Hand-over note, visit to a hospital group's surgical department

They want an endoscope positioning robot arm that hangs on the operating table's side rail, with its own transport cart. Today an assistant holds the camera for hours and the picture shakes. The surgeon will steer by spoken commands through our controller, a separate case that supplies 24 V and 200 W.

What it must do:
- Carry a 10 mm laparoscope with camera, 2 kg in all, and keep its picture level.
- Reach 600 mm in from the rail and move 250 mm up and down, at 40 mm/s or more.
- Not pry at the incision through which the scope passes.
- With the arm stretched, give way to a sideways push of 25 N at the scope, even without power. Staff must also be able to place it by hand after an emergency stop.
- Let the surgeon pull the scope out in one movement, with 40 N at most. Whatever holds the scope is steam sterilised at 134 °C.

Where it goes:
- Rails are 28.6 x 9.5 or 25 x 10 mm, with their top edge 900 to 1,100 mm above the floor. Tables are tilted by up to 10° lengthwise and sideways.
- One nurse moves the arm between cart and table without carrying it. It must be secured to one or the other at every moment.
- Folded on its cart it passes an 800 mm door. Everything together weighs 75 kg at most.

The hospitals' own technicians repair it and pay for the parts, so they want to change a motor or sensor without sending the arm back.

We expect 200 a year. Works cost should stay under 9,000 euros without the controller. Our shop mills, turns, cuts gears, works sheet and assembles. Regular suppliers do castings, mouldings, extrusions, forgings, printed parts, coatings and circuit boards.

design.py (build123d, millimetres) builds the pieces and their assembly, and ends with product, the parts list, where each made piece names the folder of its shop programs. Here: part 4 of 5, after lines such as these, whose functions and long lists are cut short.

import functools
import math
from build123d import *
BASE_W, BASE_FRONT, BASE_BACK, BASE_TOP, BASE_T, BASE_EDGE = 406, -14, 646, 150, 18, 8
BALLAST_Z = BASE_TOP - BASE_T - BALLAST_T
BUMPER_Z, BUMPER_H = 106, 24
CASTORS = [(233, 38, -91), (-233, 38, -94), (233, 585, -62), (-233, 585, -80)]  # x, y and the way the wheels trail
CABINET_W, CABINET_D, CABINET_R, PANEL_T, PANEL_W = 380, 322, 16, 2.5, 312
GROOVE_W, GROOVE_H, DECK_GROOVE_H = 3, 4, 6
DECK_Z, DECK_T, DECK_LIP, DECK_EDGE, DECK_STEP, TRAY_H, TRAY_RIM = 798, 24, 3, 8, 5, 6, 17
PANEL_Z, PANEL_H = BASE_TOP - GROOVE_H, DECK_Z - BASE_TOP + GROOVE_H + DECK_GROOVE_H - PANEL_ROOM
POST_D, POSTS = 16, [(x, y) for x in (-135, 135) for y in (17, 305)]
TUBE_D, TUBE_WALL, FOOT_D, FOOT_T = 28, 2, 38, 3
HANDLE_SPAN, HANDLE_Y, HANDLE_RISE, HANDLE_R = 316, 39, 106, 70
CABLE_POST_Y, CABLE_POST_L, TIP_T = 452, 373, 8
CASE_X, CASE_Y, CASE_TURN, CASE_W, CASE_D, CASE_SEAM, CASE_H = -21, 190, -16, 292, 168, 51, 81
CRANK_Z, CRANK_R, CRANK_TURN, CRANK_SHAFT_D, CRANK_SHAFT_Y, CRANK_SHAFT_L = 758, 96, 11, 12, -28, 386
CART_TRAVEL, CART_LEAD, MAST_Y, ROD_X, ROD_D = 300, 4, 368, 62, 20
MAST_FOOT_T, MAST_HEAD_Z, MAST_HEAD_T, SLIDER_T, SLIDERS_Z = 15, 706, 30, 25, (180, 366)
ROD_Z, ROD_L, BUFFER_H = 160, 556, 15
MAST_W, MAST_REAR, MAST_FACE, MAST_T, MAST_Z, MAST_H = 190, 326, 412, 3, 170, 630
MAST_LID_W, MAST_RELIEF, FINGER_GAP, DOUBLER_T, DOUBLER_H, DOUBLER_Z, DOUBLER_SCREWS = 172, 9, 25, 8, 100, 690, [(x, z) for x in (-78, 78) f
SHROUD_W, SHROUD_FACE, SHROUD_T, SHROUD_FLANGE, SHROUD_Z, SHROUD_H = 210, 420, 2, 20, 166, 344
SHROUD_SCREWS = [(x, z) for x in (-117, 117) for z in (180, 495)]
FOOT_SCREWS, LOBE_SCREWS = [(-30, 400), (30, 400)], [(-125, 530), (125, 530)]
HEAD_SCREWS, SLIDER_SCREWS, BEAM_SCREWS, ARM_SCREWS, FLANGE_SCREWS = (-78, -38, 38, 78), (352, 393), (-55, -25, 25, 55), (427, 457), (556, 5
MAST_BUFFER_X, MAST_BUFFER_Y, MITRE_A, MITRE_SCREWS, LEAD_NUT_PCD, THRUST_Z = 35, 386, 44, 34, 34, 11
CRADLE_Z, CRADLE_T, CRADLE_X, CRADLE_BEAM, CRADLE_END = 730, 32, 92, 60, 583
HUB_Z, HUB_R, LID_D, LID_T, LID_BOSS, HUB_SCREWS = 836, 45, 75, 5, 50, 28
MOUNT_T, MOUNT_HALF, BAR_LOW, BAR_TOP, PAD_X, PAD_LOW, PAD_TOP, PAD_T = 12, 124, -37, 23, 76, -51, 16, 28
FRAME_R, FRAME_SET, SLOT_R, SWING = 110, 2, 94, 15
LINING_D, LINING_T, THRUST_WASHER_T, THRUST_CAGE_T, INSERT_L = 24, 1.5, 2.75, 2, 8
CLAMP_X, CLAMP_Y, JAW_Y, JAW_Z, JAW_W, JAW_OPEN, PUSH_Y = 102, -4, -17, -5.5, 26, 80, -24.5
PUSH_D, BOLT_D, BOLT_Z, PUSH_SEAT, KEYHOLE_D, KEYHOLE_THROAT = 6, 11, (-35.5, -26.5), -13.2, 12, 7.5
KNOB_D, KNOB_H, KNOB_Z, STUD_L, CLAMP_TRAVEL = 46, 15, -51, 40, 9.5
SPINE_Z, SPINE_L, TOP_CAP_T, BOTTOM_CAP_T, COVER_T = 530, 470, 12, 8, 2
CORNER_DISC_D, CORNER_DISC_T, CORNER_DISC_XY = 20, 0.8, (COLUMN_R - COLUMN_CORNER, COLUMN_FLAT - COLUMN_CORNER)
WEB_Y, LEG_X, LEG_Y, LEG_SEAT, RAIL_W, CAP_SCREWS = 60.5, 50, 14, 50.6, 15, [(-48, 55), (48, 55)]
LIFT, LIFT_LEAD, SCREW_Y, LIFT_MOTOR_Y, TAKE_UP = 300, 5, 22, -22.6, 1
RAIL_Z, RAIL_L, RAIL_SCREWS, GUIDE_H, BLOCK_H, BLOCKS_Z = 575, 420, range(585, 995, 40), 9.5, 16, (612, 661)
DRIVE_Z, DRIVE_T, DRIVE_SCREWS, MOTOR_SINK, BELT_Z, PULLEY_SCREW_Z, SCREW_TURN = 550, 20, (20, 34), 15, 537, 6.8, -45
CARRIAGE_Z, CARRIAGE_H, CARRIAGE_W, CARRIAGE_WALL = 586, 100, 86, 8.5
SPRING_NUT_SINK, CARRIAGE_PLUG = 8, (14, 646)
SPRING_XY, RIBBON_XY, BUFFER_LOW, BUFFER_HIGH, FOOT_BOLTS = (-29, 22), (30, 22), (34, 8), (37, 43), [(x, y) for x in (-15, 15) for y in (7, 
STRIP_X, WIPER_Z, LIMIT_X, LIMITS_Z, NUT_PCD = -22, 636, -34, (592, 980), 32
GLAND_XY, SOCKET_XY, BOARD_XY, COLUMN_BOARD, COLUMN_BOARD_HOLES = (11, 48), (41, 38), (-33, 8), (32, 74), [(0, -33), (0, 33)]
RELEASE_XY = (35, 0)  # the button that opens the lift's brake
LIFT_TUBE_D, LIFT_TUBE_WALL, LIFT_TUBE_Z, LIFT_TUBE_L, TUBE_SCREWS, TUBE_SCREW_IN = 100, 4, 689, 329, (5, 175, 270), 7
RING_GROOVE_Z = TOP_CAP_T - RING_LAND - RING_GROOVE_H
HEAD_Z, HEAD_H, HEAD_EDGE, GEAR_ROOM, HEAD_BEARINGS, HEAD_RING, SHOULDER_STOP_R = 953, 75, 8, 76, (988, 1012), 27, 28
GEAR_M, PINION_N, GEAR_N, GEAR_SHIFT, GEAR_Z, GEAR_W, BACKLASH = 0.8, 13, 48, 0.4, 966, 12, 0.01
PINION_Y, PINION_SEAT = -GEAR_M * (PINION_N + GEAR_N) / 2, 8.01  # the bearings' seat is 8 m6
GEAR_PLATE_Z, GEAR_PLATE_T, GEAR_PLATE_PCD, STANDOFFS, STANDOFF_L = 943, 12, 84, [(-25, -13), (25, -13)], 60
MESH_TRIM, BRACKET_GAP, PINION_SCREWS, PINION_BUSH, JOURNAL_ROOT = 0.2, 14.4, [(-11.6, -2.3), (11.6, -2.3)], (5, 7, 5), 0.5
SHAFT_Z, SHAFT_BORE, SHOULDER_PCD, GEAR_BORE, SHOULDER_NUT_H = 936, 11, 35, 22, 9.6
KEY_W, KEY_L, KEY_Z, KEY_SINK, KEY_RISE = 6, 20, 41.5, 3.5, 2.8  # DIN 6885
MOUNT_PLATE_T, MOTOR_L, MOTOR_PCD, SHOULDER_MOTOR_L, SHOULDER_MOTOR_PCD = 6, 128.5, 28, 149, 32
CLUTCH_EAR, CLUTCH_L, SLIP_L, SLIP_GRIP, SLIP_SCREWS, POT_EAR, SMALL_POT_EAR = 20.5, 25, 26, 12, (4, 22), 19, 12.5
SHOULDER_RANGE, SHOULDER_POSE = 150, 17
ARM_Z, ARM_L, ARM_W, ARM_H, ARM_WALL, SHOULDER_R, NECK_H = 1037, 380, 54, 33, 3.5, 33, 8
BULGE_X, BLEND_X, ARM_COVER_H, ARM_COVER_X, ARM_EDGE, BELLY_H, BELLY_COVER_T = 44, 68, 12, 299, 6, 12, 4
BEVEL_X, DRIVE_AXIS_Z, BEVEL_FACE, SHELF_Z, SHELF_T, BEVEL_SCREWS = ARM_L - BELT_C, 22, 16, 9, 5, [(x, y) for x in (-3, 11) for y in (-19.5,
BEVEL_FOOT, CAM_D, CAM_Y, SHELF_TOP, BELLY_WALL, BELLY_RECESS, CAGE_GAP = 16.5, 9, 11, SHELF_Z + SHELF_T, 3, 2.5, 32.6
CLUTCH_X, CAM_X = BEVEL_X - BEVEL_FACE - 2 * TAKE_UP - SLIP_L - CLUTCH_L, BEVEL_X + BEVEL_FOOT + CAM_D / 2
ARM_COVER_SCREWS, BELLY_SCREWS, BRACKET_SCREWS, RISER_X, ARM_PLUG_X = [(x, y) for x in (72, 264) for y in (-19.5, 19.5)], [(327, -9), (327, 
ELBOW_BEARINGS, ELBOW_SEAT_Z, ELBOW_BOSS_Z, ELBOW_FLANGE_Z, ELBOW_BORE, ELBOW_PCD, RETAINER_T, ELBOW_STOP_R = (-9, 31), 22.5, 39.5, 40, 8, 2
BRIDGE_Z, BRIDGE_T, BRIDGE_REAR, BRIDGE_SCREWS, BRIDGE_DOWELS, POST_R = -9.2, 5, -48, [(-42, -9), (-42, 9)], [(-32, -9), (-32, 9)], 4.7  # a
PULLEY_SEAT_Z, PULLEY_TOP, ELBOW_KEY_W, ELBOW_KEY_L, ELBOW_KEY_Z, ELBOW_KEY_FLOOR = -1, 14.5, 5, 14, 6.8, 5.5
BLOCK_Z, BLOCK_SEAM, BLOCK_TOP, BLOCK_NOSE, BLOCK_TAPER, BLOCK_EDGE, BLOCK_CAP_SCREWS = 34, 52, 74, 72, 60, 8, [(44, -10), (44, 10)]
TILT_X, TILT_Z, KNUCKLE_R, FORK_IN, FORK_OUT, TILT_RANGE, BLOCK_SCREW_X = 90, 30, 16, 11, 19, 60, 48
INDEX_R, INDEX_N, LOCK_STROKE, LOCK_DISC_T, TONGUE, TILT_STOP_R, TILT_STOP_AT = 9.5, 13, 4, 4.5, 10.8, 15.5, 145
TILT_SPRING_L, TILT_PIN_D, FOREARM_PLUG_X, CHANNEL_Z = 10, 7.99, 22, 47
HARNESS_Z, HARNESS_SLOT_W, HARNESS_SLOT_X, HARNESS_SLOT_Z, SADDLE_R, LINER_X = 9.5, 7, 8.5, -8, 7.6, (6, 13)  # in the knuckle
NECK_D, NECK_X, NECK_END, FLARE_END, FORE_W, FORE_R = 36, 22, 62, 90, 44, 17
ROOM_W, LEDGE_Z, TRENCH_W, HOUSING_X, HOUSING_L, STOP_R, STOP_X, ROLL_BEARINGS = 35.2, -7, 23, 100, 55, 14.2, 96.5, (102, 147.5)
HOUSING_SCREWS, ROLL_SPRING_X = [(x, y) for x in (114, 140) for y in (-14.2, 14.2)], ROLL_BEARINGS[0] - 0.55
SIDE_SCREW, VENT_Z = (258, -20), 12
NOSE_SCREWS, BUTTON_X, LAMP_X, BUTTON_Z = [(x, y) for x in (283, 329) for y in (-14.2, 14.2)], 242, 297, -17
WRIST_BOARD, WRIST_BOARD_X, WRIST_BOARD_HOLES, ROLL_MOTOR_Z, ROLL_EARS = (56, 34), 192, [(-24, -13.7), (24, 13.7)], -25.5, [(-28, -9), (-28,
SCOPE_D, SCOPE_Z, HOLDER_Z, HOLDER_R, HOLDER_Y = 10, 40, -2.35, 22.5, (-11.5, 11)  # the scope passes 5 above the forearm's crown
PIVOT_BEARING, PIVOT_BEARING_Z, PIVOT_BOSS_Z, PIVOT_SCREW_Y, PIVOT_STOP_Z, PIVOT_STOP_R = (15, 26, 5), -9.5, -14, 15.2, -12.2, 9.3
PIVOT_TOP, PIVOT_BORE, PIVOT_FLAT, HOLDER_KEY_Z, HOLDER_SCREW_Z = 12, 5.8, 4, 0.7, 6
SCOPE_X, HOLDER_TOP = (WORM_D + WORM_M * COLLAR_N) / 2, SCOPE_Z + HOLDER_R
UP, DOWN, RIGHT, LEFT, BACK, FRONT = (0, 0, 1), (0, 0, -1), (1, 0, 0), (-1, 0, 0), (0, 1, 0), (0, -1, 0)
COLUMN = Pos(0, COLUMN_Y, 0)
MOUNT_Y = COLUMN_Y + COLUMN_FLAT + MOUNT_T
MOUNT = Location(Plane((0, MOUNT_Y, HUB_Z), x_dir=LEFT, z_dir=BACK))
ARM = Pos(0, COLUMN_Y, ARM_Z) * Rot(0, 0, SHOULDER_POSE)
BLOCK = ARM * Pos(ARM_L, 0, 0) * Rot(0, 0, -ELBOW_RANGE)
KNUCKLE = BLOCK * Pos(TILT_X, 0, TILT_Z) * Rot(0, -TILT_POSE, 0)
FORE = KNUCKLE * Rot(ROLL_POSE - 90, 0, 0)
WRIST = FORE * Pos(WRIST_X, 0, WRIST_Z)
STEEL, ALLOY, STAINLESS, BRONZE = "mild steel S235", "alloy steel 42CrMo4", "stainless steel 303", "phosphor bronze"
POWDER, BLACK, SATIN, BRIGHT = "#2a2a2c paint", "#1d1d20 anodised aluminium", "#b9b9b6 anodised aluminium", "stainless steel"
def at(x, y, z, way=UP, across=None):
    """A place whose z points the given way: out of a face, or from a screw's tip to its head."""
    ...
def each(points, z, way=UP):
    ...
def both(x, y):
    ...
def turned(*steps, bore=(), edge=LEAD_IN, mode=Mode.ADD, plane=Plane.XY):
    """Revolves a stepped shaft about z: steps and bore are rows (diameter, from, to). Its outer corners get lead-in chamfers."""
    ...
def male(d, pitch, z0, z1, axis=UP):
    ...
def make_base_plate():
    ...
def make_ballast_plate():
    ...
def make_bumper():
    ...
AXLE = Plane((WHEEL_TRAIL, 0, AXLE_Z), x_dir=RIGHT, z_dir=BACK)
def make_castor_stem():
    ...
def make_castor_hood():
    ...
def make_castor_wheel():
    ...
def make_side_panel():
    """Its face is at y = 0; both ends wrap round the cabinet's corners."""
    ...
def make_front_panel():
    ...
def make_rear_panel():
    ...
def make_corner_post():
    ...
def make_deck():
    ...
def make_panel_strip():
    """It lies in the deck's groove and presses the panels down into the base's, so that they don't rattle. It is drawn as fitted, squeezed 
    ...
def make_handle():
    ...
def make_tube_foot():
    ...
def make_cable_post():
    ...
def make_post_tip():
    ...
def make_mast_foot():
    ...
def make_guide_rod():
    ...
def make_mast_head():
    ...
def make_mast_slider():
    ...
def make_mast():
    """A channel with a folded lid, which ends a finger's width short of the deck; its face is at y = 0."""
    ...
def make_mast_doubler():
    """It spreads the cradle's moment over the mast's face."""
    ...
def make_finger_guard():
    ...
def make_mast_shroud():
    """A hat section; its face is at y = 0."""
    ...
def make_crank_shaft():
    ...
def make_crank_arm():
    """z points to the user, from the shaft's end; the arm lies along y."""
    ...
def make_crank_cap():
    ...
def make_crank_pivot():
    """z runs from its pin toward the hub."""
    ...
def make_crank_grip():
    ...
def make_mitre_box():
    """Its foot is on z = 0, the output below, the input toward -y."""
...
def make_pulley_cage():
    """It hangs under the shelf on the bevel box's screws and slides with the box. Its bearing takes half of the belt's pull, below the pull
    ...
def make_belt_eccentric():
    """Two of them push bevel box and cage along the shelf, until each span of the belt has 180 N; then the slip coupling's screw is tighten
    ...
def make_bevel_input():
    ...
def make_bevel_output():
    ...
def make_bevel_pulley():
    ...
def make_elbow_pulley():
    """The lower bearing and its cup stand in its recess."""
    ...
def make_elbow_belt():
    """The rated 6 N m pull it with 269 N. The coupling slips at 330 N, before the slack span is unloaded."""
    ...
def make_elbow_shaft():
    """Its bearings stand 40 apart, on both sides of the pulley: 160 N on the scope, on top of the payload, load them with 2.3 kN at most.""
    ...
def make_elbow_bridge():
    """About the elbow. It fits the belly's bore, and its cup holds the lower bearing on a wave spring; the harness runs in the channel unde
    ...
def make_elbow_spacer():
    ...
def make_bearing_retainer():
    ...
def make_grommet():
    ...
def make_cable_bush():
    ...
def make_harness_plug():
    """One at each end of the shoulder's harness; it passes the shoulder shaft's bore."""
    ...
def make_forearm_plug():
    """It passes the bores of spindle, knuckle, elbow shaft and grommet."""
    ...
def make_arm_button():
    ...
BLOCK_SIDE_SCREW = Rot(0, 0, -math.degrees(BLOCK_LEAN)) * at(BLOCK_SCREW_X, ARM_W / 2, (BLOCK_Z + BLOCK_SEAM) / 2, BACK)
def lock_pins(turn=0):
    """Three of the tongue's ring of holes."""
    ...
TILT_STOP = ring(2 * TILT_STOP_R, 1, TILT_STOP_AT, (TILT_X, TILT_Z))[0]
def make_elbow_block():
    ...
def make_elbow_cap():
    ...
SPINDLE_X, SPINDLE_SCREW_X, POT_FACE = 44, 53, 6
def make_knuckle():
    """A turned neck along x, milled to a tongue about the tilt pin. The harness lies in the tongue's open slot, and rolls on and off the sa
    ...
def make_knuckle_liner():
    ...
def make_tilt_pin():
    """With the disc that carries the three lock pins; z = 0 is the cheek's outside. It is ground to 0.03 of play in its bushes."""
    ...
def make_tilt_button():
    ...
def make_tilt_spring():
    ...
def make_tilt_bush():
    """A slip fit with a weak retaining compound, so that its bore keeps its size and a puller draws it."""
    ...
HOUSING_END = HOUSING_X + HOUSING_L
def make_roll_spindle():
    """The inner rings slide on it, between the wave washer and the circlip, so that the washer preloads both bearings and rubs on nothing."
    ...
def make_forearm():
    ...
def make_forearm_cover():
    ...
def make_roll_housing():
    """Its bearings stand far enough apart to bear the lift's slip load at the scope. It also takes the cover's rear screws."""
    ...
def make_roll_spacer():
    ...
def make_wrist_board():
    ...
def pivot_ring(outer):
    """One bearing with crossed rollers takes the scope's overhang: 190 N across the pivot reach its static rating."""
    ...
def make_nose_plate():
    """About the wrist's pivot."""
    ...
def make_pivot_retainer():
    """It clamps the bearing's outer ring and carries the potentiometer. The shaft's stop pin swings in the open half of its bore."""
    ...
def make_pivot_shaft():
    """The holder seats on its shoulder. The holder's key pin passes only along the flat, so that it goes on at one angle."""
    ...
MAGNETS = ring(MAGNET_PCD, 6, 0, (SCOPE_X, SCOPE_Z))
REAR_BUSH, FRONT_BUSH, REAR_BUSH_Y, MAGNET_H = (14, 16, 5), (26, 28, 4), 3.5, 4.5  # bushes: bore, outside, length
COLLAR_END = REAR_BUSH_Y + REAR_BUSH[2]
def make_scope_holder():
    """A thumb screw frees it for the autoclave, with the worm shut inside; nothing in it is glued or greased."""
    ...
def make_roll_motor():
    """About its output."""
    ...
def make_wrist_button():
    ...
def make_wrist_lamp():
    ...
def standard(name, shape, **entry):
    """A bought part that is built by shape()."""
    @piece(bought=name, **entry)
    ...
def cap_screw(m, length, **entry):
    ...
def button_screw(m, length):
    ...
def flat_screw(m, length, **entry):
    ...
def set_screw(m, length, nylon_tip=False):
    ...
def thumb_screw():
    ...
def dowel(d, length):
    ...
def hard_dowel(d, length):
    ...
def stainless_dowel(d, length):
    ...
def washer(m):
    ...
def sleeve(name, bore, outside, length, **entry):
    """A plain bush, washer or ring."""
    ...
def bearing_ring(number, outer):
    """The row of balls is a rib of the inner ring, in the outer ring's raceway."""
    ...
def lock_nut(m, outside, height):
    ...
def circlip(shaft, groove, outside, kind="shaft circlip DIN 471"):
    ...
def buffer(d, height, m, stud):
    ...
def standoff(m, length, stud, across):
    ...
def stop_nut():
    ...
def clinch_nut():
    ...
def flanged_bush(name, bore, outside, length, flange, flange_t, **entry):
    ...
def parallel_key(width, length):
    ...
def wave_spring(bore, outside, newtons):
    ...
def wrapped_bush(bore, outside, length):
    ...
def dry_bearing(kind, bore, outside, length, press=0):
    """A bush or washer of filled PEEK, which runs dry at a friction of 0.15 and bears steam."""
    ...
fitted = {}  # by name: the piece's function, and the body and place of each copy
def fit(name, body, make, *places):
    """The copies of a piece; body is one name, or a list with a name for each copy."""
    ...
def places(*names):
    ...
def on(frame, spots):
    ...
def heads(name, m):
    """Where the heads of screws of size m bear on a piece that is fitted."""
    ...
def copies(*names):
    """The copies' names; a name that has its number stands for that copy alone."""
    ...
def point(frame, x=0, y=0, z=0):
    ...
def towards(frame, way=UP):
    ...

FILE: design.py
def entry_of(make):
    entry = dict(make.entry)
    if "bought" not in entry:
        entry = {"folder": make.__name__.removeprefix("make_"), **entry}
    taps = [h for h in make.holes() if "tap" in h and ("bought" in entry or h["tap"] > 12)]
    threads = [{"male": False, "d": h["tap"], "pitch": h["pitch"], "from": list(h["at"]), "to": list(h["at"] + h["along"] * h["depth"])} for h in taps]
    return {**entry, "threads": entry.get("threads", []) + threads} if threads else entry


def joint(name, kind, parent, frame, way=UP, **more):
    """A joint at a frame's origin; it moves the body of its own name, unless told otherwise."""
    return {"name": name, "type": kind, "on": parent, "moves": name, "at": point(frame), "axis": towards(frame, way), **more}


def join(kind, name, *others):
    """Joins each copy of a piece to the other piece's copy of the same rank, or to its only one."""
    first, second = copies(name), copies(*others)
    return [[copy, second[k * len(second) // len(first)], kind] for k, copy in enumerate(first)]


def put(*names, way=UP, frame=Pos(), travel=40, **more):
    return [{"put": copies(*names), "from": towards(frame, way), "travel": travel, **more}]


def drive_in(*names, way=UP, travel=None):
    """Steps for screws, pins and bushes, which come along their own axes."""
    steps = []
    for name in names:
        length, by_way = fitted[name]["make"]().bounding_box().size.Z, {}
        for copy, place in zip(copies(name), places(name)):
            by_way.setdefault(tuple(towards(place, way)), []).append(copy)
        steps += [{"put": group, "from": list(direction), "travel": travel or round(length + 10)} for direction, group in by_way.items()]
    return steps


def group(name, steps, way=UP, frame=Pos(), travel=40, **more):
    return [{"group": name, "steps": steps}, {"put": [f"@{name}"], "from": towards(frame, way), "travel": travel, **more}]

def lead(d, *stretches, finish="grey rubber"):
    """A cable through stretches (body, frame, points...); a point is (x, y, z), or (x, y, z, direction) where the way is fixed."""
    spots = [(body, Vector(point(frame, *p[:3])), towards(frame, p[3]) if p[3:] else None) for body, frame, *points in stretches for p in points]
    through = []
    for k, (body, spot, way) in enumerate(spots):
        legs = [(b[1] - a[1]) for a, b in zip(spots[max(k - 1, 0):k + 1], spots[max(k, 1):k + 2])]
        smooth = sum((leg / leg.length**2 for leg in legs), Vector()).normalized()
        through.append([body, [round(c, 2) for c in spot], way or [round(c, 4) for c in smooth]])
    return {"d": d, "finish": finish, "through": through}


def bend(x, z, start, end, r=9.5):
    """The points of a cable's bend about (x, 0, z), from one angle to another."""
    count, sense = math.ceil(abs(end - start) / 30), 1 if end > start else -1
    turns = [math.radians(start + (end - start) * k / count) for k in range(count + 1)]
    return [(x + r * math.cos(t), 0, z + r * math.sin(t), (-sense * math.sin(t), 0, sense * math.cos(t))) for t in turns]


def twin(body, frame, *points):
    """A red and a black wire side by side."""
    return [lead(1, (body, frame, *[(x, y, z + dz, *way) for x, y, z, *way in points]), finish=colour) for dz, colour in ((0.55, "red rubber"), (-0.55, "black rubber"))]


if __name__ == "__main__":
    SIDES, HANDS, CORNERS = (1, -1), ("right", "left"), ("front right", "front left", "rear right", "rear left")
    SWIVELS = [Pos(x, y, BALLAST_Z) * Rot(0, 0, turn) for x, y, turn in CASTORS]
    MAST, HEAD = Pos(0, MAST_Y, 0), Pos(0, MAST_Y, MAST_HEAD_Z)
    HUB = at(0, CRANK_SHAFT_Y, CRANK_Z, FRONT) * Rot(0, 0, CRANK_TURN)
    BEVEL_IN = at(0, MAST_Y, CRANK_Z, FRONT) * Rot(0, 0, CRANK_TURN)
    CASE_AT = Pos(CASE_X, CASE_Y, DECK_Z + DECK_T - TRAY_H) * Rot(0, 0, CASE_TURN)
    POST = Pos(0, CABLE_POST_Y, CRADLE_Z + CRADLE_T)
    CLAMPS = [MOUNT * Pos(side * CLAMP_X, 0, 0) for side in SIDES]
    LIFT_MOTOR = COLUMN * at(0, LIFT_MOTOR_Y, DRIVE_Z + DRIVE_T - MOTOR_SINK, DOWN)
    LIFT_SCREW, GAS = COLUMN * Pos(0, SCREW_Y, DRIVE_Z + DRIVE_T) * Rot(0, 0, SCREW_TURN), COLUMN * Pos(*SPRING_XY, DRIVE_Z + DRIVE_T)
    LIFT_PULLEYS = [COLUMN * Pos(0, LIFT_MOTOR_Y, BELT_Z), LIFT_SCREW * Pos(0, 0, BELT_Z - DRIVE_Z - DRIVE_T)]
    SHAFT = COLUMN * Rot(0, 0, SHOULDER_POSE)
    MESH = Rot(0, 0, 90 + 180 / PINION_N - (SHOULDER_POSE + 90) * GEAR_N / PINION_N)
    SHOULDER_DRIVE = COLUMN * Pos(0, PINION_Y, GEAR_PLATE_Z - STANDOFF_L)
    ELBOW_DRIVE, BEVEL_AT = ARM * at(CLUTCH_X, 0, DRIVE_AXIS_Z, RIGHT), ARM * Pos(BEVEL_X, 0, SHELF_Z)
    BEHIND_PLATE = Pos(0, 0, -MOUNT_PLATE_T)
    ELBOW = ARM * Pos(ARM_L, 0, 0)
    ROTORS = [SHOULDER_DRIVE * MESH, ELBOW_DRIVE * Rot(0, 0, 90)]  # the elbow's flats face up
    SLIPS = [rotor * Pos(0, 0, CLUTCH_L) for rotor in ROTORS]
    JOINT_POTS = [COLUMN * at(0, 0, GEAR_PLATE_Z, DOWN, LEFT), ELBOW * at(0, 0, ELBOW_SEAT_Z - RETAINER_T, DOWN, FRONT)]
    SMALL_POTS = [KNUCKLE * at(0, POT_FACE, 0, BACK), FORE * at(HOUSING_END, 0, 0, RIGHT), WRIST * at(0, 0, PIVOT_BOSS_Z, DOWN, LEFT)]
    LOCK, SPINDLE = KNUCKLE * at(0, -FORK_OUT, 0, BACK), KNUCKLE * at(0, 0, 0, RIGHT, UP)
    ROLL_DRIVE = WRIST * Pos(0, 0, ROLL_MOTOR_Z)
    COLLAR = WRIST * at(SCOPE_X, 0, SCOPE_Z, FRONT)
    SWING_LOCK, SWING_STACK = MOUNT * Pos(0, SLOT_R, -FRAME_SET), THRUST_WASHER_T + THRUST_CAGE_T
    CARRIAGE_WALL_X = CARRIAGE_W / 2 - 4
    HARNESS_PLUGS = [COLUMN * at(CARRIAGE_WALL_X, *CARRIAGE_PLUG, LEFT, UP), ARM * Pos(ARM_PLUG_X, 0, SHELF_Z)]
    ELBOW_PLUG = BLOCK * Pos(FOREARM_PLUG_X, 0, CHANNEL_Z)

    def along(frame, *heights):
        return [frame * Pos(0, 0, z) for z in heights]

    BEARING_PLACES = {
        "6000": along(LIFT_SCREW, -16, -8), "6005": along(COLUMN, *HEAD_BEARINGS), "688": along(COLUMN * Pos(0, PINION_Y, PINION_Z), -10, -5),
        "6903": along(ELBOW, *ELBOW_BEARINGS), "6801": along(SPINDLE, *ROLL_BEARINGS), "696": along(ARM * Pos(BEVEL_X, 0, 0), BRIDGE_Z - BRIDGE_T)}

    def rings(number, outer):
        return bearing_ring(number, outer), *BEARING_PLACES[number]

    assembly = Compound(children=[
        *fit("Base plate", "cart", make_base_plate, Pos(0, 0, BASE_TOP - BASE_T)),  # Base plate
        *fit("Ballast plate", "cart", make_ballast_plate, Pos(0, 0, BALLAST_Z)),  # Ballast plate
        *fit("Bumper strip", "cart", make_bumper, Pos(0, 0, BUMPER_Z)),  # Bumper strip
        *fit("Ballast screw", "cart", cap_screw(8, 20), *each(LOBE_SCREWS, BALLAST_Z, DOWN)),  # Ballast screw
        *fit("Base bolt", "cart", cap_screw(8, 45), *each(POSTS + FOOT_SCREWS, BALLAST_Z, DOWN)),  # Base bolt
        *fit("Rod bolt", "cart", cap_screw(8, 55), *each(both(ROD_X, MAST_Y), BALLAST_Z, DOWN)),  # Rod bolt
        *fit("Castor stem", "cart", make_castor_stem, *SWIVELS),  # Castor stem
        *fit("Castor hood", [f"{c} castor" for c in CORNERS], make_castor_hood, *SWIVELS),  # Castor hood
        *fit("Castor wheel", [f"{c} wheel" for c in CORNERS for _ in SIDES], make_castor_wheel, *[s * AXLE.location * Rot(flip, 0, 0) for s in SWIVELS for flip in (0, 180)]),  # Castor wheel
        *fit("Side panel", "cart", make_side_panel, *[Pos(s * CABINET_W / 2, CABINET_D / 2, PANEL_Z) * Rot(0, 0, -90 * s) for s in SIDES]),  # Side panel
        *fit("Front panel", "cart", make_front_panel, at(0, PANEL_T, PANEL_Z, FRONT)),  # Front panel
        *fit("Rear panel", "cart", make_rear_panel, at(0, CABINET_D - PANEL_T, PANEL_Z, BACK, LEFT)),  # Rear panel
        *fit("Shroud nut", "cart", standard("CLINCH M4", clinch_nut), *[at(x, CABINET_D - PANEL_T, z, FRONT) for x, z in SHROUD_SCREWS]),  # Shroud nut
        *fit("Rear panel screw", "cart", button_screw(6, 12), *heads("Rear panel", 6)),  # Rear panel screw
        *fit("Corner post", "cart", make_corner_post, *each(POSTS, BASE_TOP)),  # Corner post
        *fit("Deck stud", "cart", standard("ROD M8x25", lambda: turned((8, -25, 0))), *each(POSTS, DECK_Z + 8)),  # Deck stud
        *fit("Deck", "cart", make_deck, Pos(0, 0, DECK_Z)),  # Deck
        *fit("Panel strip", "cart", make_panel_strip, Pos(0, 0, DECK_Z + DECK_GROOVE_H)),  # Panel strip
        *fit("Tube foot", ["cart", "cart", "cradle"], make_tube_foot, *each(both(HANDLE_SPAN / 2, HANDLE_Y), DECK_Z + DECK_T), POST),  # Tube foot
        *fit("Handle", "cart", make_handle, Pos(0, HANDLE_Y, DECK_Z + DECK_T + FOOT_T)),  # Handle
        *fit("Handle screw", "cart", cap_screw(8, 40), *heads("Deck", 8)),  # Handle screw
        *fit("Case bottom", "cart", make_case_bottom, CASE_AT),  # Case bottom
        *fit("Case lid", "cart", make_case_lid, CASE_AT),  # Case lid
        *fit("Mast foot", "cart", make_mast_foot, MAST * Pos(0, 0, BASE_TOP)),  # Mast foot
        *fit("Guide rod", "cart", make_guide_rod, *each(both(ROD_X, MAST_Y), ROD_Z)),  # Guide rod
        *fit("Mast head", "cart", make_mast_head, HEAD),  # Mast head
        *fit("Mast head screw", "cart", cap_screw(8, 25), *heads("Mast head", 8)),  # Mast head screw
        *fit("Lower mast buffer", "cart", buffer(20, BUFFER_H, 6, 10), *each(both(MAST_BUFFER_X, MAST_BUFFER_Y), BASE_TOP + MAST_FOOT_T)),  # Lower mast buffer
        *fit("Upper mast buffer", "cart", buffer(20, BUFFER_H, 6, 10), *each(both(MAST_BUFFER_X, MAST_BUFFER_Y), MAST_HEAD_Z, DOWN)),  # Upper mast buffer
        *fit("Thrust bush", "cart", flanged_bush("flanged sintered bush 12 x 18 x 12, flange 24 x 3", 12.03, 18.04, 12, 24, 3, material="sintered bronze", finish="bronze", grams=15), HEAD * Pos(0, 0, THRUST_Z)),  # Thrust bush
        *fit("Thrust washer", "lead screw", sleeve("hardened washer 10.5 x 24 x 3", 10.5, 24, 3, material="hardened steel", finish="ground steel", grams=8), HEAD * Pos(0, 0, THRUST_Z + 3)),  # Thrust washer
        *fit("Lead screw", "lead screw", make_lead_screw, HEAD),  # Lead screw
        *fit("Lead screw lock nut", "lead screw", lock_nut(10, 18, 7), HEAD * Pos(0, 0, THRUST_Z + 6)),  # Lead screw lock nut
        *fit("Mitre box", "cart", make_mitre_box, HEAD * Pos(0, 0, MAST_HEAD_T)),  # Mitre box
        *fit("Mitre output", "lead screw", make_mitre_output, HEAD * Pos(0, 0, MAST_HEAD_T)),  # Mitre output
        *fit("Mitre input", "crank", make_mitre_input, BEVEL_IN),  # Mitre input
        *fit("Mitre box screw", "cart", cap_screw(4, 40), *heads("Mast head", 4)),  # Mitre box screw
        *fit("Crank bush", "cart", flanged_bush("flanged plain bush 12 x 14 x 9, flange 20, plastic", CRANK_SHAFT_D + 0.07, 14.08, 9, 20, 1, material="PA6", finish="dark grey plastic", grams=1), at(0, 0, CRANK_Z, FRONT)),  # Crank bush
        *fit("Crank shaft", "crank", make_crank_shaft, HUB * Rot(180, 0, 0)),  # Crank shaft
        *fit("Crank arm", "crank", make_crank_arm, HUB),  # Crank arm
        *fit("Crank cap", "crank", make_crank_cap, HUB),  # Crank cap
        *fit("Crank pivot", "crank", make_crank_pivot, HUB * at(0, CRANK_R, 1, FRONT)),  # Crank pivot
        *fit("Crank grip", "crank", make_crank_grip, HUB * at(0, CRANK_R, 1, FRONT)),  # Crank grip
        *fit("Crank set screw", "crank", set_screw(5, 8), BEVEL_IN * at(13, 0, 31, RIGHT), HUB * at(13, 0, -5, RIGHT)),  # Crank set screw
        *fit("Mast shroud", "cart", make_mast_shroud, Pos(0, SHROUD_FACE, SHROUD_Z)),  # Mast shroud
        *fit("Shroud screw", "cart", button_screw(4, 8), *heads("Mast shroud", 4)),  # Shroud screw
        *fit("Mast slider", "cradle", make_mast_slider, *along(MAST, *SLIDERS_Z)),  # Mast slider
        *fit("Slider bush", "cradle", sleeve("sintered bronze bush 20 x 26 x 25", ROD_D + 0.05, 26.05, SLIDER_T, material="sintered bronze", finish="bronze", grams=36), *[p for z in SLIDERS_Z for p in each(both(ROD_X, MAST_Y), z)]),  # Slider bush
        *fit("Lead nut", "cradle", make_lead_nut, MAST * Pos(0, 0, SLIDERS_Z[1])),  # Lead nut
        *fit("Lead nut screw", "cradle", cap_screw(5, 20), *heads("Lead nut", 5)),  # Lead nut screw
        *fit("Mast", "cradle", make_mast, Pos(0, MAST_FACE, MAST_Z)),  # Mast
        *fit("Mast screw", "cradle", button_screw(6, 12), *heads("Mast", 6)[:-len(DOUBLER_SCREWS)]),  # Mast screw
        *fit("Mast doubler", "cradle", make_mast_doubler, Pos(0, MAST_FACE - MAST_T, DOUBLER_Z)),  # Mast doubler
        *fit("Doubler screw", "cradle", button_screw(6, 10), *heads("Mast", 6)[-len(DOUBLER_SCREWS):]),  # Doubler screw
        *fit("Finger guard", "cradle", make_finger_guard, Pos(0, MAST_REAR, MAST_Z + MAST_H - MAST_T)),  # Finger guard
        *fit("Cradle beam", "cradle", make_cradle_beam, Pos(0, MAST_FACE, CRADLE_Z)),  # Cradle beam
        *fit("Beam screw", "cradle", button_screw(8, 25), *heads("Mast doubler", 8)),  # Beam screw
        *fit("Cradle arm", "cradle", make_cradle_arm, *[Pos(s * CRADLE_X, MAST_FACE, CRADLE_Z + CRADLE_T / 2) * Rot(0, 90 - 90 * s, 0) for s in SIDES]),  # Cradle arm
        *fit("Cradle screw", "cradle", cap_screw(8, 40), *heads("Cradle arm", 8)),  # Cradle screw
        *fit("Cart flange", "cradle", make_cart_flange, *each(both(CLAMP_X, MOUNT_Y - PAD_T), CRADLE_Z + CRADLE_T)),  # Cart flange
        *fit("Flange screw", "cradle", cap_screw(6, 40), *each([p for y in FLANGE_SCREWS for p in both(CLAMP_X, y)], CRADLE_Z, DOWN)),  # Flange screw
        *fit("Cable post", "cradle", make_cable_post, POST * Pos(0, 0, FOOT_T)),  # Cable post
        *fit("Post tip", "cradle", make_post_tip, POST * Pos(0, 0, FOOT_T + CABLE_POST_L)),  # Post tip
        *fit("Post screw", "cradle", cap_screw(8, 45), *heads("Cradle beam", 8)),  # Post screw
        *fit("Mount plate", "cradle", make_mount_plate, MOUNT),  # Mount plate
        *fit("Rail hook", "cradle", make_rail_hook, *[c * Pos(0, PAD_TOP, 0) for c in CLAMPS]),  # Rail hook
        *fit("Hook screw", "cradle", cap_screw(5, 14, finish=BRIGHT), *heads("Rail hook", 5)),  # Hook screw
        *fit("Right jaw", "right jaw", make_right_jaw, CLAMPS[0] * Pos(0, JAW_Y, JAW_Z) * Rot(JAW_OPEN, 0, 0)),  # Right jaw
        *fit("Left jaw", "left jaw", make_left_jaw, CLAMPS[1] * Pos(0, JAW_Y, JAW_Z) * Rot(JAW_OPEN, 0, 0)),  # Left jaw
        *fit("Jaw pin", "cradle", dowel(5, 55), *[MOUNT * at(s * (MOUNT_HALF - 55), JAW_Y, JAW_Z, (s, 0, 0)) for s in SIDES]),  # Jaw pin
        *fit("Push pin", [f"{h} push pin" for h in HANDS], make_push_pin, *[c * Pos(0, PUSH_Y, 0) for c in CLAMPS]),  # Push pin
        *fit("Push spring", "cradle", make_push_spring, *[c * Pos(0, PUSH_Y, BOLT_Z[1]) for c in CLAMPS]),  # Push spring
        *fit("Cart sleeve", "cradle", make_cart_sleeve, *[c * Pos(0, CLAMP_Y, -PAD_T) for c in CLAMPS]),  # Cart sleeve
        *fit("Clamp knob", [f"{h} clamp" for h in HANDS], make_clamp_knob, *[c * at(0, CLAMP_Y, KNOB_Z, DOWN) for c in CLAMPS]),  # Clamp knob
        *fit("Clamp tip screw", [f"{h} clamp" for h in HANDS], make_tip_screw, *[c * Pos(0, CLAMP_Y, KNOB_Z + STUD_L) for c in CLAMPS]),  # Clamp tip screw
        *fit("Hub lid", "column", make_hub_lid, MOUNT),  # Hub lid
        *fit("Hub wave spring", "column", wave_spring(50.3, 64, 150), MOUNT * Pos(0, 0, -LID_T - 0.55)),  # Hub wave spring
        *fit("Hub screw", "column", cap_screw(6, 12, finish=BRIGHT), *heads("Hub lid", 6)),  # Hub screw
        *fit("Swing insert", "column", make_swing_insert, MOUNT * Pos(0, SLOT_R, -MOUNT_T)),  # Swing insert
        *fit("Swing lining", "column", make_swing_lining, MOUNT * Pos(0, SLOT_R, -MOUNT_T)),  # Swing lining
        *fit("Swing bearing race", "column", make_swing_race, SWING_LOCK),  # Swing bearing race
        *fit("Swing bearing washer", "swing lever", make_swing_washer, SWING_LOCK * Pos(0, 0, SWING_STACK)),  # Swing bearing washer
        *fit("Swing lever", "swing lever", make_swing_lever, SWING_LOCK * Pos(0, 0, SWING_STACK + THRUST_WASHER_T)),  # Swing lever
        *fit("Column spine", "column", make_column_spine, COLUMN * Pos(0, 0, SPINE_Z)),  # Column spine
        *fit("Column cover", "column", make_column_cover, COLUMN * Pos(0, 0, SPINE_Z)),  # Column cover
        *fit("Column cover screw", "column", button_screw(3, 8), *heads("Column cover", 3)),  # Column cover screw
        *fit("Top cap", "column", make_top_cap, COLUMN * Pos(0, 0, SPINE_Z + SPINE_L)),  # Top cap
        *fit("Top cap screw", "column", cap_screw(5, 16), *heads("Top cap", 5)),  # Top cap screw
        *fit("Corner disc", "column", make_corner_disc, COLUMN * Pos(*CORNER_DISC_XY, SPINE_Z + SPINE_L + TOP_CAP_T)),  # Corner disc
        *fit("Wiper ring", "column", make_wiper_ring, COLUMN * Pos(0, 0, SPINE_Z + SPINE_L + RING_GROOVE_Z)),  # Wiper ring
        *fit("Upper lift buffer", "column", buffer(10, 14, 3, 3), *on(COLUMN, each(both(*BUFFER_HIGH), SPINE_Z + SPINE_L, DOWN))),  # Upper lift buffer
        *fit("Bottom cap", "column", make_bottom_cap, COLUMN * Pos(0, 0, SPINE_Z)),  # Bottom cap
        *fit("Bottom cap screw", "column", cap_screw(5, 12), *heads("Bottom cap", 5)),  # Bottom cap screw
        *fit("Cable gland", "column", make_cable_gland, COLUMN * at(*GLAND_XY, SPINE_Z - BOTTOM_CAP_T, DOWN)),  # Cable gland
        *fit("Hand control socket", "column", make_hand_control_socket, COLUMN * at(*SOCKET_XY, SPINE_Z - BOTTOM_CAP_T, DOWN)),  # Hand control socket
        *fit("Lift release button", "column", make_arm_button, COLUMN * at(*RELEASE_XY, SPINE_Z - BOTTOM_CAP_T, DOWN)),  # Lift release button
        *fit("Board standoff", "column", standoff(3, 5, 3.5, 5.5), *on(COLUMN * Pos(*BOARD_XY), each(COLUMN_BOARD_HOLES, SPINE_Z))),  # Board standoff
        *fit("Column board", "column", make_column_board, COLUMN * Pos(*BOARD_XY, SPINE_Z + 5)),  # Column board
        *fit("Column board screw", "column", cap_screw(3, 5), *heads("Column board", 3)),  # Column board screw
        *fit("Lift rail", "column", make_lift_rail, COLUMN * at(0, WEB_Y, RAIL_Z, FRONT)),  # Lift rail
        *fit("Rail screw", "column", cap_screw(3, 10), *heads("Lift rail", 3)),  # Rail screw
        *fit("Lift sensor strip", "column", make_lift_sensor, COLUMN * at(STRIP_X, WEB_Y, WIPER_Z, FRONT)),  # Lift sensor strip
        *fit("Limit switch", "column", make_limit_switch, *[COLUMN * at(LIMIT_X, WEB_Y, z, FRONT) for z in LIMITS_Z]),  # Limit switch
        *fit("Limit switch screw", "column", cap_screw(3, 8), *heads("Limit switch", 3)),  # Limit switch screw
        *fit("Drive plate", "column", make_drive_plate, COLUMN * Pos(0, 0, DRIVE_Z)),  # Drive plate
        *fit("Drive plate screw", "column", cap_screw(4, 12), *heads("Column spine", 4)),  # Drive plate screw
        *fit("Lower lift buffer", "column", buffer(12, 16, 4, 7), *on(COLUMN, each(both(*BUFFER_LOW), DRIVE_Z + DRIVE_T))),  # Lower lift buffer
        *fit("Screw bearing outer", "column", *rings("6000", True)),  # Screw bearing outer
        *fit("Screw bearing inner", "ball screw", *rings("6000", False)),  # Screw bearing inner
        *fit("Screw keeper washer", "column", washer(4), *on(COLUMN, each(SCREW_KEEPERS, DRIVE_Z + DRIVE_T))),  # Screw keeper washer
        *fit("Screw bearing keeper", "column", button_screw(4, 8), *[p * Pos(0, 0, 0.8) for p in places("Screw keeper washer")]),  # Screw bearing keeper
        *fit("Ball screw", "ball screw", make_ball_screw, LIFT_SCREW),  # Ball screw
        *fit("Ball screw lock nut", "ball screw", lock_nut(10, 18, 7), LIFT_SCREW * Pos(0, 0, -23)),  # Ball screw lock nut
        *fit("Screw pulley", "ball screw", make_screw_pulley, LIFT_PULLEYS[1]),  # Screw pulley
        *fit("Slip hub", "ball screw", make_slip_hub, LIFT_PULLEYS[1]),  # Slip hub
        *fit("Lift motor", "column", make_lift_motor, LIFT_MOTOR),  # Lift motor
        *fit("Lift brake", "column", make_lift_brake, LIFT_MOTOR),  # Lift brake
        *fit("Lift encoder", "column", make_lift_encoder, LIFT_MOTOR),  # Lift encoder
        *fit("Lift rotor", "lift rotor", make_lift_rotor, LIFT_MOTOR),  # Lift rotor
        *fit("Lift motor screw", "column", cap_screw(3, 10), *on(COLUMN, each(LIFT_MOTOR_SCREWS, DRIVE_Z, DOWN))),  # Lift motor screw
        *fit("Motor pulley", "lift rotor", make_motor_pulley, LIFT_PULLEYS[0]),  # Motor pulley
        *fit("Pulley set screw", ["lift rotor", "ball screw"], set_screw(3, 4), *[p * at(flat + 4, 0, PULLEY_SCREW_Z, RIGHT) for p, flat in zip(LIFT_PULLEYS, (2.5, 3))]),  # Pulley set screw
        *fit("Lift belt", "column", make_lift_belt, COLUMN * at(0, LIFT_MOTOR_Y, BELT_Z, UP, BACK)),  # Lift belt
        *fit("Gas spring rod", "column", make_balance_rod, GAS),  # Gas spring rod
        *fit("Gas spring nut", "column", standard("ISO7040 M5", stop_nut), GAS * at(0, 0, SPRING_NUT_SINK - DRIVE_T, DOWN)),  # Gas spring nut
        *fit("Gas spring cylinder", "lift", make_balance_cylinder, GAS),  # Gas spring cylinder
        *fit("Rail block", "lift", make_rail_block, *[COLUMN * at(0, WEB_Y, z, FRONT) for z in BLOCKS_Z]),  # Rail block
        *fit("Lift carriage", "lift", make_lift_carriage, COLUMN * Pos(0, 0, CARRIAGE_Z)),  # Lift carriage
        *fit("Rail block screw", "lift", cap_screw(3, 12), *heads("Lift carriage", 3)),  # Rail block screw
        *fit("Sensor wiper", "lift", make_sensor_wiper, COLUMN * at(STRIP_X, BLOCK_FACE, WIPER_Z, BACK)),  # Sensor wiper
        *fit("Ball nut", "lift", make_ball_nut, COLUMN * Pos(0, SCREW_Y, CARRIAGE_Z)),  # Ball nut
        *fit("Ball nut screw", "lift", cap_screw(4, 20), *heads("Ball nut", 4)),  # Ball nut screw
        *fit("Lift foot", "lift", make_lift_foot, COLUMN * Pos(0, 0, TUBE_FOOT_Z)),  # Lift foot
        *fit("Lift foot screw", "lift", cap_screw(5, 25), *heads("Lift foot", 5)),  # Lift foot screw
        *fit("Lift tube", "lift", make_lift_tube, COLUMN * Pos(0, 0, LIFT_TUBE_Z)),  # Lift tube
        *fit("Lift tube screw", "lift", flat_screw(4, 10), *heads("Lift tube", 4)),  # Lift tube screw
        *fit("Shoulder head", "lift", make_shoulder_head, COLUMN * Pos(0, 0, HEAD_Z)),  # Shoulder head
        *fit("Shoulder bearing outer", "lift", *rings("6005", True)),  # Shoulder bearing outer
        *fit("Shoulder bearing inner", "upper arm", *rings("6005", False)),  # Shoulder bearing inner
        *fit("Shoulder spacer", "lift", make_shoulder_spacer, COLUMN * Pos(0, 0, HEAD_BEARINGS[0] + 12)),  # Shoulder spacer
        *fit("Shoulder keeper washer", "lift", sleeve("large or penny washer ISO7093 M4, 12 x 1, zinc steel", 4.3, 12, 1, material="zinc steel", finish="zinc steel", grams=0.8), *on(COLUMN, each(HEAD_KEEPERS, HEAD_Z + HEAD_RECESS))),  # Shoulder keeper washer
        *fit("Shoulder bearing keeper", "lift", button_screw(4, 8), *[p * Pos(0, 0, 1) for p in places("Shoulder keeper washer")]),  # Shoulder bearing keeper
        *fit("Shoulder stop pin", "lift", hard_dowel(6, 24), COLUMN * Pos(0, SHOULDER_STOP_R, HEAD_Z + HEAD_H - 19)),  # Shoulder stop pin
        *fit("Gear plate dowel", "lift", dowel(3, 12), *on(COLUMN, each(PLATE_DOWEL, HEAD_Z + 6, DOWN))),  # Gear plate dowel
        *fit("Shoulder shaft", "upper arm", make_shoulder_shaft, SHAFT * Pos(0, 0, SHAFT_Z)),  # Shoulder shaft
        *fit("Shoulder key", "upper arm", parallel_key(KEY_W, KEY_L), SHAFT * at(GEAR_BORE / 2 - KEY_SINK, 0, SHAFT_Z + KEY_Z, RIGHT, UP)),  # Shoulder key
        *fit("Shoulder gear", "upper arm", make_shoulder_gear, SHAFT * Pos(0, 0, GEAR_Z)),  # Shoulder gear
        *fit("Shoulder lock nut", "upper arm", lock_nut(20, 32, SHOULDER_NUT_H), SHAFT * Pos(0, 0, GEAR_Z - SHOULDER_NUT_H)),  # Shoulder lock nut
        *fit("Gear plate", "lift", make_gear_plate, COLUMN * Pos(0, 0, GEAR_PLATE_Z)),  # Gear plate
        *fit("Gear plate screw", "lift", cap_screw(4, 20), *heads("Gear plate", 4)),  # Gear plate screw
        *fit("Pinion bearing outer", "lift", *rings("688", True)),  # Pinion bearing outer
        *fit("Pinion bearing inner", "shoulder pinion", *rings("688", False)),  # Pinion bearing inner
        *fit("Pinion bracket", "lift", make_pinion_bracket, COLUMN * Pos(0, PINION_Y, PINION_Z)),  # Pinion bracket

        *fit("Pinion bush", "lift", wrapped_bush(*PINION_BUSH), COLUMN * Pos(0, PINION_Y, PINION_BUSH_Z)),  # Pinion bush
        *fit("Pinion bracket screw", "lift", cap_screw(4, 35), *heads("Pinion bracket", 4)),  # Pinion bracket screw
        *fit("Shoulder pinion", "shoulder pinion", make_shoulder_pinion, COLUMN * Pos(0, PINION_Y, PINION_Z) * MESH),  # Shoulder pinion
        *fit("Motor standoff", "lift", standoff(5, STANDOFF_L, 8, 8), *on(COLUMN, each(STANDOFFS, GEAR_PLATE_Z, DOWN))),  # Motor standoff
        *fit("Shoulder motor plate", "lift", make_shoulder_motor_plate, SHOULDER_DRIVE),  # Shoulder motor plate
        *fit("Standoff screw", "lift", cap_screw(5, 12), *heads("Shoulder motor plate", 5)),  # Standoff screw
        *fit("Elbow motor plate", "upper arm", make_elbow_motor_plate, ELBOW_DRIVE),  # Elbow motor plate
        *fit("Shoulder motor", "lift", make_shoulder_motor, SHOULDER_DRIVE * BEHIND_PLATE),  # Shoulder motor
        *fit("Shoulder motor shaft", "shoulder pinion", make_shoulder_motor_shaft, ROTORS[0] * BEHIND_PLATE),  # Shoulder motor shaft
        *fit("Gear motor", "upper arm", make_gear_motor, ELBOW_DRIVE * BEHIND_PLATE * Rot(0, 0, 45)),  # Gear motor
        *fit("Gear motor shaft", "elbow rotor", make_gear_motor_shaft, ROTORS[1] * BEHIND_PLATE),  # Gear motor shaft
        *fit("Shoulder motor screw", "lift", flat_screw(4, 12), *heads("Shoulder motor plate", 4)),  # Shoulder motor screw
        *fit("Elbow motor screw", "upper arm", flat_screw(3, 12), *heads("Elbow motor plate", 3)),  # Elbow motor screw
        *fit("Clutch coil", ["lift", "upper arm"], make_clutch_coil, SHOULDER_DRIVE, ELBOW_DRIVE * Rot(0, 0, 45)),  # Clutch coil
        *fit("Clutch rotor", ["shoulder pinion", "elbow rotor"], make_clutch_rotor, *ROTORS),  # Clutch rotor
        *fit("Slip coupling input", ["shoulder pinion", "elbow rotor"], make_slip_coupling_input, *SLIPS),  # Slip coupling input
        *fit("Slip coupling output", ["shoulder pinion", "elbow rotor"], make_slip_coupling_output, *SLIPS),  # Slip coupling output
        *fit("Slip coupling screw", ["shoulder pinion"] * 2 + ["elbow rotor"] * 2, set_screw(4, 6), *[slip * at(9, 0, z, RIGHT) for slip in SLIPS for z in SLIP_SCREWS]),  # Slip coupling screw
        *fit("Shoulder clutch screw", "lift", cap_screw(3, 8), *heads("Clutch coil", 3)[:2]),  # Shoulder clutch screw
        *fit("Elbow clutch screw", "upper arm", cap_screw(3, 8), *heads("Clutch coil", 3)[2:]),  # Elbow clutch screw
        *fit("Joint potentiometer", ["lift", "upper arm"], make_joint_pot, *JOINT_POTS),  # Joint potentiometer
        *fit("Joint potentiometer rotor", ["upper arm", "elbow block"], make_joint_pot_rotor, *JOINT_POTS),  # Joint potentiometer rotor
        *fit("Shoulder sensor screw", "lift", cap_screw(3, 10), *heads("Joint potentiometer", 3)[:2]),  # Shoulder sensor screw
        *fit("Elbow sensor screw", "upper arm", button_screw(3, 8), *heads("Joint potentiometer", 3)[2:]),  # Elbow sensor screw
        *fit("Upper arm", "upper arm", make_upper_arm, ARM),  # Upper arm
        *fit("Harness grommet", "upper arm", make_grommet, ARM * Pos(RISER_X, 0, SHELF_TOP)),  # Harness grommet
        *fit("Harness bush", "upper arm", make_cable_bush, ARM * Pos(0, 0, 3)),  # Harness bush
        *fit("Harness plug", ["lift", "upper arm"], make_harness_plug, *HARNESS_PLUGS),  # Harness plug
        *fit("Shoulder screw", "upper arm", cap_screw(4, 12), *heads("Upper arm", 4)),  # Shoulder screw
        *fit("Arm cover", "upper arm", make_arm_cover, ARM * Pos(0, 0, ARM_H)),  # Arm cover
        *fit("Arm cover screw", "upper arm", cap_screw(3, 35), *heads("Upper arm", 3)[:4]),  # Arm cover screw
        *fit("Motor plate screw", "upper arm", flat_screw(3, 8), *heads("Upper arm", 3)[4:]),  # Motor plate screw
        *fit("Shoulder cap", "upper arm", make_shoulder_cap, ARM * Pos(0, 0, ARM_H + ARM_COVER_H)),  # Shoulder cap
        *fit("Arm button", "upper arm", make_arm_button, ARM * Pos(ARM_COVER_X + 2, 0, ARM_H + ARM_COVER_H)),  # Arm button
        *fit("Bevel box", "upper arm", make_bevel_box, BEVEL_AT),  # Bevel box
        *fit("Bevel input", "elbow rotor", make_bevel_input, BEVEL_AT * BEVEL_AXIS.location * Rot(0, 0, -90)),  # Bevel input
        *fit("Bevel output", "bevel output", make_bevel_output, BEVEL_AT),  # Bevel output
        *fit("Bevel box screw", "upper arm", cap_screw(3, 16), *heads("Bevel box", 3)),  # Bevel box screw
        *fit("Belt eccentric", "upper arm", make_belt_eccentric, *[ARM * Pos(CAM_X, s * CAM_Y, SHELF_TOP) * Rot(0, 0, 90 - 90 * s) for s in SIDES]),  # Belt eccentric
        *fit("Eccentric screw", "upper arm", cap_screw(4, 10), *heads("Belt eccentric", 4)),  # Eccentric screw
        *fit("Bevel pulley", "bevel output", make_bevel_pulley, ARM * Pos(BEVEL_X, 0, 0)),  # Bevel pulley
        *fit("Pulley cage", "upper arm", make_pulley_cage, ARM * Pos(BEVEL_X, 0, 0)),  # Pulley cage
        *fit("Cage bearing outer", "upper arm", *rings("696", True)),  # Cage bearing outer
        *fit("Cage bearing inner", "bevel output", *rings("696", False)),  # Cage bearing inner
        *fit("Elbow belt", "upper arm", make_elbow_belt, ARM * Pos(BEVEL_X, 0, 0)),  # Elbow belt
        *fit("Belly cover", "upper arm", make_belly_cover, ARM * Pos(0, 0, -BELLY_H)),  # Belly cover
        *fit("Belly screw", "upper arm", flat_screw(3, 10), *heads("Belly cover", 3)),  # Belly screw
        *fit("Elbow bearing outer", "upper arm", *rings("6903", True)),  # Elbow bearing outer
        *fit("Elbow bearing inner", "elbow block", *rings("6903", False)),  # Elbow bearing inner
        *fit("Elbow spacer", "upper arm", make_elbow_spacer, ELBOW * Pos(0, 0, ELBOW_SEAT_Z)),  # Elbow spacer
        *fit("Elbow wave spring", "upper arm", wave_spring(25.5, 29.8, 60), ELBOW * Pos(0, 0, ELBOW_BEARINGS[0] - 0.55)),  # Elbow wave spring
        *fit("Bearing retainer", "upper arm", make_bearing_retainer, ELBOW * Pos(0, 0, ELBOW_SEAT_Z - RETAINER_T) * Rot(0, 0, 90)),  # Bearing retainer
        *fit("Elbow bridge", "upper arm", make_elbow_bridge, ELBOW),  # Elbow bridge
        *fit("Bridge dowel", "upper arm", dowel(4, 12), *on(ELBOW, each(BRIDGE_DOWELS, BRIDGE_Z + 7.5, DOWN))),  # Bridge dowel
        *fit("Bridge screw", "upper arm", flat_screw(4, 12), *heads("Elbow bridge", 4)),  # Bridge screw
        *fit("Elbow shaft", "elbow block", make_elbow_shaft, BLOCK),  # Elbow shaft
        *fit("Elbow circlip", "elbow block", circlip(17, 16.2, 20.8), *along(BLOCK, ELBOW_BEARINGS[1] - 1, PULLEY_SEAT_Z - 1)),  # Elbow circlip
        *fit("Elbow key", "elbow block", parallel_key(ELBOW_KEY_W, ELBOW_KEY_L), BLOCK * at(ELBOW_KEY_FLOOR, 0, ELBOW_KEY_Z, RIGHT, UP)),  # Elbow key
        *fit("Elbow pulley", "elbow block", make_elbow_pulley, BLOCK),  # Elbow pulley
        *fit("Elbow block", "elbow block", make_elbow_block, BLOCK),  # Elbow block
        *fit("Elbow stop pin", "elbow block", hard_dowel(5, 14), BLOCK * at(ELBOW_STOP_R, 0, BLOCK_Z + 10, DOWN)),  # Elbow stop pin
        *fit("Elbow side screw", "elbow block", flat_screw(3, 6, finish=BRIGHT), BLOCK * BLOCK_SIDE_SCREW * Pos(0, 0, -0.09)),  # Elbow side screw
        *fit("Elbow block screw", "elbow block", cap_screw(4, 12), *heads("Elbow block", 4)),  # Elbow block screw
        *fit("Forearm plug", "elbow block", make_forearm_plug, ELBOW_PLUG),  # Forearm plug
        *fit("Elbow cap", "elbow block", make_elbow_cap, BLOCK * Pos(0, 0, BLOCK_SEAM)),  # Elbow cap
        *fit("Elbow cap screw", "elbow block", cap_screw(4, 25), *heads("Elbow cap", 4)),  # Elbow cap screw
        *fit("Tilt bush", "elbow block", make_tilt_bush, KNUCKLE * at(0, POT_FACE + 0.4, 0, BACK)),  # Tilt bush
        *fit("Tilt stop pin", "elbow block", hard_dowel(5, 10), *[BLOCK * at(TILT_STOP[0], s * (TONGUE - 3), TILT_STOP[1], (0, s, 0)) for s in SIDES]),  # Tilt stop pin
        *fit("Tilt spring", "elbow block", make_tilt_spring, LOCK * Pos(0, 0, 2 * FORK_OUT - LOCK_STROKE)),  # Tilt spring
        *fit("Tilt pin", "tilt lock", make_tilt_pin, LOCK),  # Tilt pin
        *fit("Lock pin", "tilt lock", hard_dowel(3, 16), *on(LOCK, each(lock_pins(), -LOCK_DISC_T))),  # Lock pin
        *fit("Tilt button", "tilt lock", make_tilt_button, LOCK * Pos(0, 0, 2 * FORK_OUT)),  # Tilt button
        *fit("Tilt button screw", "tilt lock", flat_screw(3, 8, finish=BRIGHT), *heads("Tilt button", 3)),  # Tilt button screw
        *fit("Knuckle", "knuckle", make_knuckle, KNUCKLE),  # Knuckle
        *fit("Knuckle bush", "knuckle", wrapped_bush(8, 10, 15), KNUCKLE * at(0, POT_FACE - 15.5, 0, BACK)),  # Knuckle bush
        *fit("Knuckle liner", "knuckle", make_knuckle_liner, KNUCKLE * at(LINER_X[0], 0, HARNESS_Z, RIGHT)),  # Knuckle liner
        *fit("Small potentiometer", ["knuckle", "forearm", "forearm"], make_small_pot, *SMALL_POTS),  # Small potentiometer
        *fit("Small potentiometer rotor", ["elbow block", "knuckle", "scope holder"], make_small_pot_rotor, *SMALL_POTS),  # Small potentiometer rotor
        *fit("Small sensor screw", ["knuckle", "forearm", "forearm"], cap_screw(2, 4), *heads("Small potentiometer", 2)),  # Small sensor screw
        *fit("Roll spindle", "knuckle", make_roll_spindle, SPINDLE),  # Roll spindle
        *fit("Spindle screw", "knuckle", flat_screw(4, 10), *heads("Knuckle", 4)),  # Spindle screw
        *fit("Spindle stop pin", "knuckle", hard_dowel(3, 10), SPINDLE * at(5.3, 0, STOP_X, RIGHT)),  # Spindle stop pin
        *fit("Roll wave washer", "knuckle", wave_spring(12.2, 14.8, 40), SPINDLE * Pos(0, 0, ROLL_SPRING_X + 0.05)),  # Roll wave washer
        *fit("Roll bearing inner", "knuckle", *rings("6801", False)),  # Roll bearing inner
        *fit("Roll circlip", "knuckle", circlip(12, 11.5, 14.8), SPINDLE * Pos(0, 0, ROLL_BEARINGS[1] + 5)),  # Roll circlip
        *fit("Roll bearing outer", "forearm", *rings("6801", True)),  # Roll bearing outer
        *fit("Roll spacer", "forearm", make_roll_spacer, SPINDLE * Pos(0, 0, ROLL_BEARINGS[0] + 5)),  # Roll spacer
        *fit("Roll housing", "forearm", make_roll_housing, FORE * Pos(HOUSING_X, 0, 0)),  # Roll housing
        *fit("Housing stop pin", "forearm", hard_dowel(3, 14), FORE * at(HOUSING_X + 9, STOP_R, 0, LEFT)),  # Housing stop pin
        *fit("Housing screw", "forearm", cap_screw(3, 20), *heads("Roll housing", 3)),  # Housing screw
        *fit("Forearm", "forearm", make_forearm, FORE),  # Forearm
        *fit("Forearm cover", "forearm", make_forearm_cover, FORE),  # Forearm cover
        *fit("Forearm cover screw", "forearm", cap_screw(3, 20), *heads("Forearm cover", 3)[2:]),  # Forearm cover screw
        *fit("Rear cover screw", "forearm", cap_screw(3, 10), *heads("Forearm cover", 3)[:2]),  # Rear cover screw
        *fit("Wrist board", "forearm", make_wrist_board, FORE * Pos(WRIST_BOARD_X, 0, LEDGE_Z)),  # Wrist board
        *fit("Wrist board screw", "forearm", cap_screw(2.5, 6), *heads("Wrist board", 2.5)),  # Wrist board screw
        *fit("Wrist button", "forearm", make_wrist_button, FORE * at(BUTTON_X, 2.5 - FORE_W / 2, BUTTON_Z, FRONT)),  # Wrist button
        *fit("Wrist lamp", "forearm", make_wrist_lamp, FORE * at(LAMP_X, -FORE_W / 2, BUTTON_Z, FRONT)),  # Wrist lamp
        *fit("Forearm side screw", "forearm", flat_screw(3, 8, finish=BRIGHT), FORE * at(SIDE_SCREW[0], FORE_W / 2 - 0.09, SIDE_SCREW[1], BACK)),  # Forearm side screw
        *fit("Roll motor", "forearm", make_roll_motor, ROLL_DRIVE),  # Roll motor
        *fit("Roll motor screw", "forearm", cap_screw(2, 5), *heads("Roll motor", 2)),  # Roll motor screw
        *fit("Nose plate", "forearm", make_nose_plate, WRIST),  # Nose plate
        *fit("Nose screw", "forearm", cap_screw(2.5, 6, finish=BRIGHT), *heads("Nose plate", 2.5)),  # Nose screw
        *fit("Pivot bearing outer", "forearm", pivot_ring(True), WRIST * Pos(0, 0, PIVOT_BEARING_Z)),  # Pivot bearing outer
        *fit("Pivot bearing inner", "scope holder", pivot_ring(False), WRIST * Pos(0, 0, PIVOT_BEARING_Z)),  # Pivot bearing inner
        *fit("Pivot shaft", "scope holder", make_pivot_shaft, WRIST),  # Pivot shaft
        *fit("Pivot circlip", "scope holder", circlip(15, 14.3, 18.6, "inverted shaft circlip without outer lugs, AV"), WRIST * Pos(0, 0, PIVOT_BEARING_Z - 1)),  # Pivot circlip
        *fit("Pivot retainer", "forearm", make_pivot_retainer, WRIST),  # Pivot retainer
        *fit("Pivot retainer screw", "forearm", cap_screw(2, 8), *heads("Pivot retainer", 2)),  # Pivot retainer screw
        *fit("Scope holder", "scope holder", make_scope_holder, WRIST),  # Scope holder
        *fit("Holder thumb screw", "scope holder", standard("knurled thumb screw DIN 464 M3 x 8, stainless", thumb_screw, material=STAINLESS, finish=BRIGHT, grams=3.7, threads=[male(3, 0.5, 0, -8)]), WRIST * at(0, 12.5, HOLDER_SCREW_Z, BACK)),  # Holder thumb screw
        *fit("Pivot stop pin", "scope holder", stainless_dowel(2, 5), WRIST * at(PIVOT_STOP_R - 5, 0, PIVOT_STOP_Z, RIGHT)),  # Pivot stop pin
        *fit("Holder key pin", "scope holder", stainless_dowel(3, 20), WRIST * at(-10, -PIVOT_FLAT - 1.5, HOLDER_KEY_Z, RIGHT)),  # Holder key pin
        *fit("Collar magnet", "scope holder", standard("samarium-cobalt pot magnet 6 x 4.5, sealed in stainless, 5 N, 200 C", lambda: turned((6, 0, MAGNET_H), edge=0.2), material="stainless steel 430", finish=BRIGHT, grams=1), *[WRIST * at(x, HOLDER_Y[0] + MAGNET_H, z, FRONT) for x, z in MAGNETS]),  # Collar magnet
        *fit("Collar thrust washer", "scope holder", dry_bearing("thrust washer", 10.5, 15.8, 1), COLLAR * Pos(0, 0, -COLLAR_END - 1)),  # Collar thrust washer
        *fit("Collar rear bush", "scope holder", dry_bearing("bush", *REAR_BUSH, 0.05), COLLAR * Pos(0, 0, -COLLAR_END)),  # Collar rear bush
        *fit("Collar front bush", "scope holder", dry_bearing("bush", *FRONT_BUSH, 0.05), COLLAR * Pos(0, 0, -HOLDER_Y[0] - FRONT_BUSH[2])),  # Collar front bush
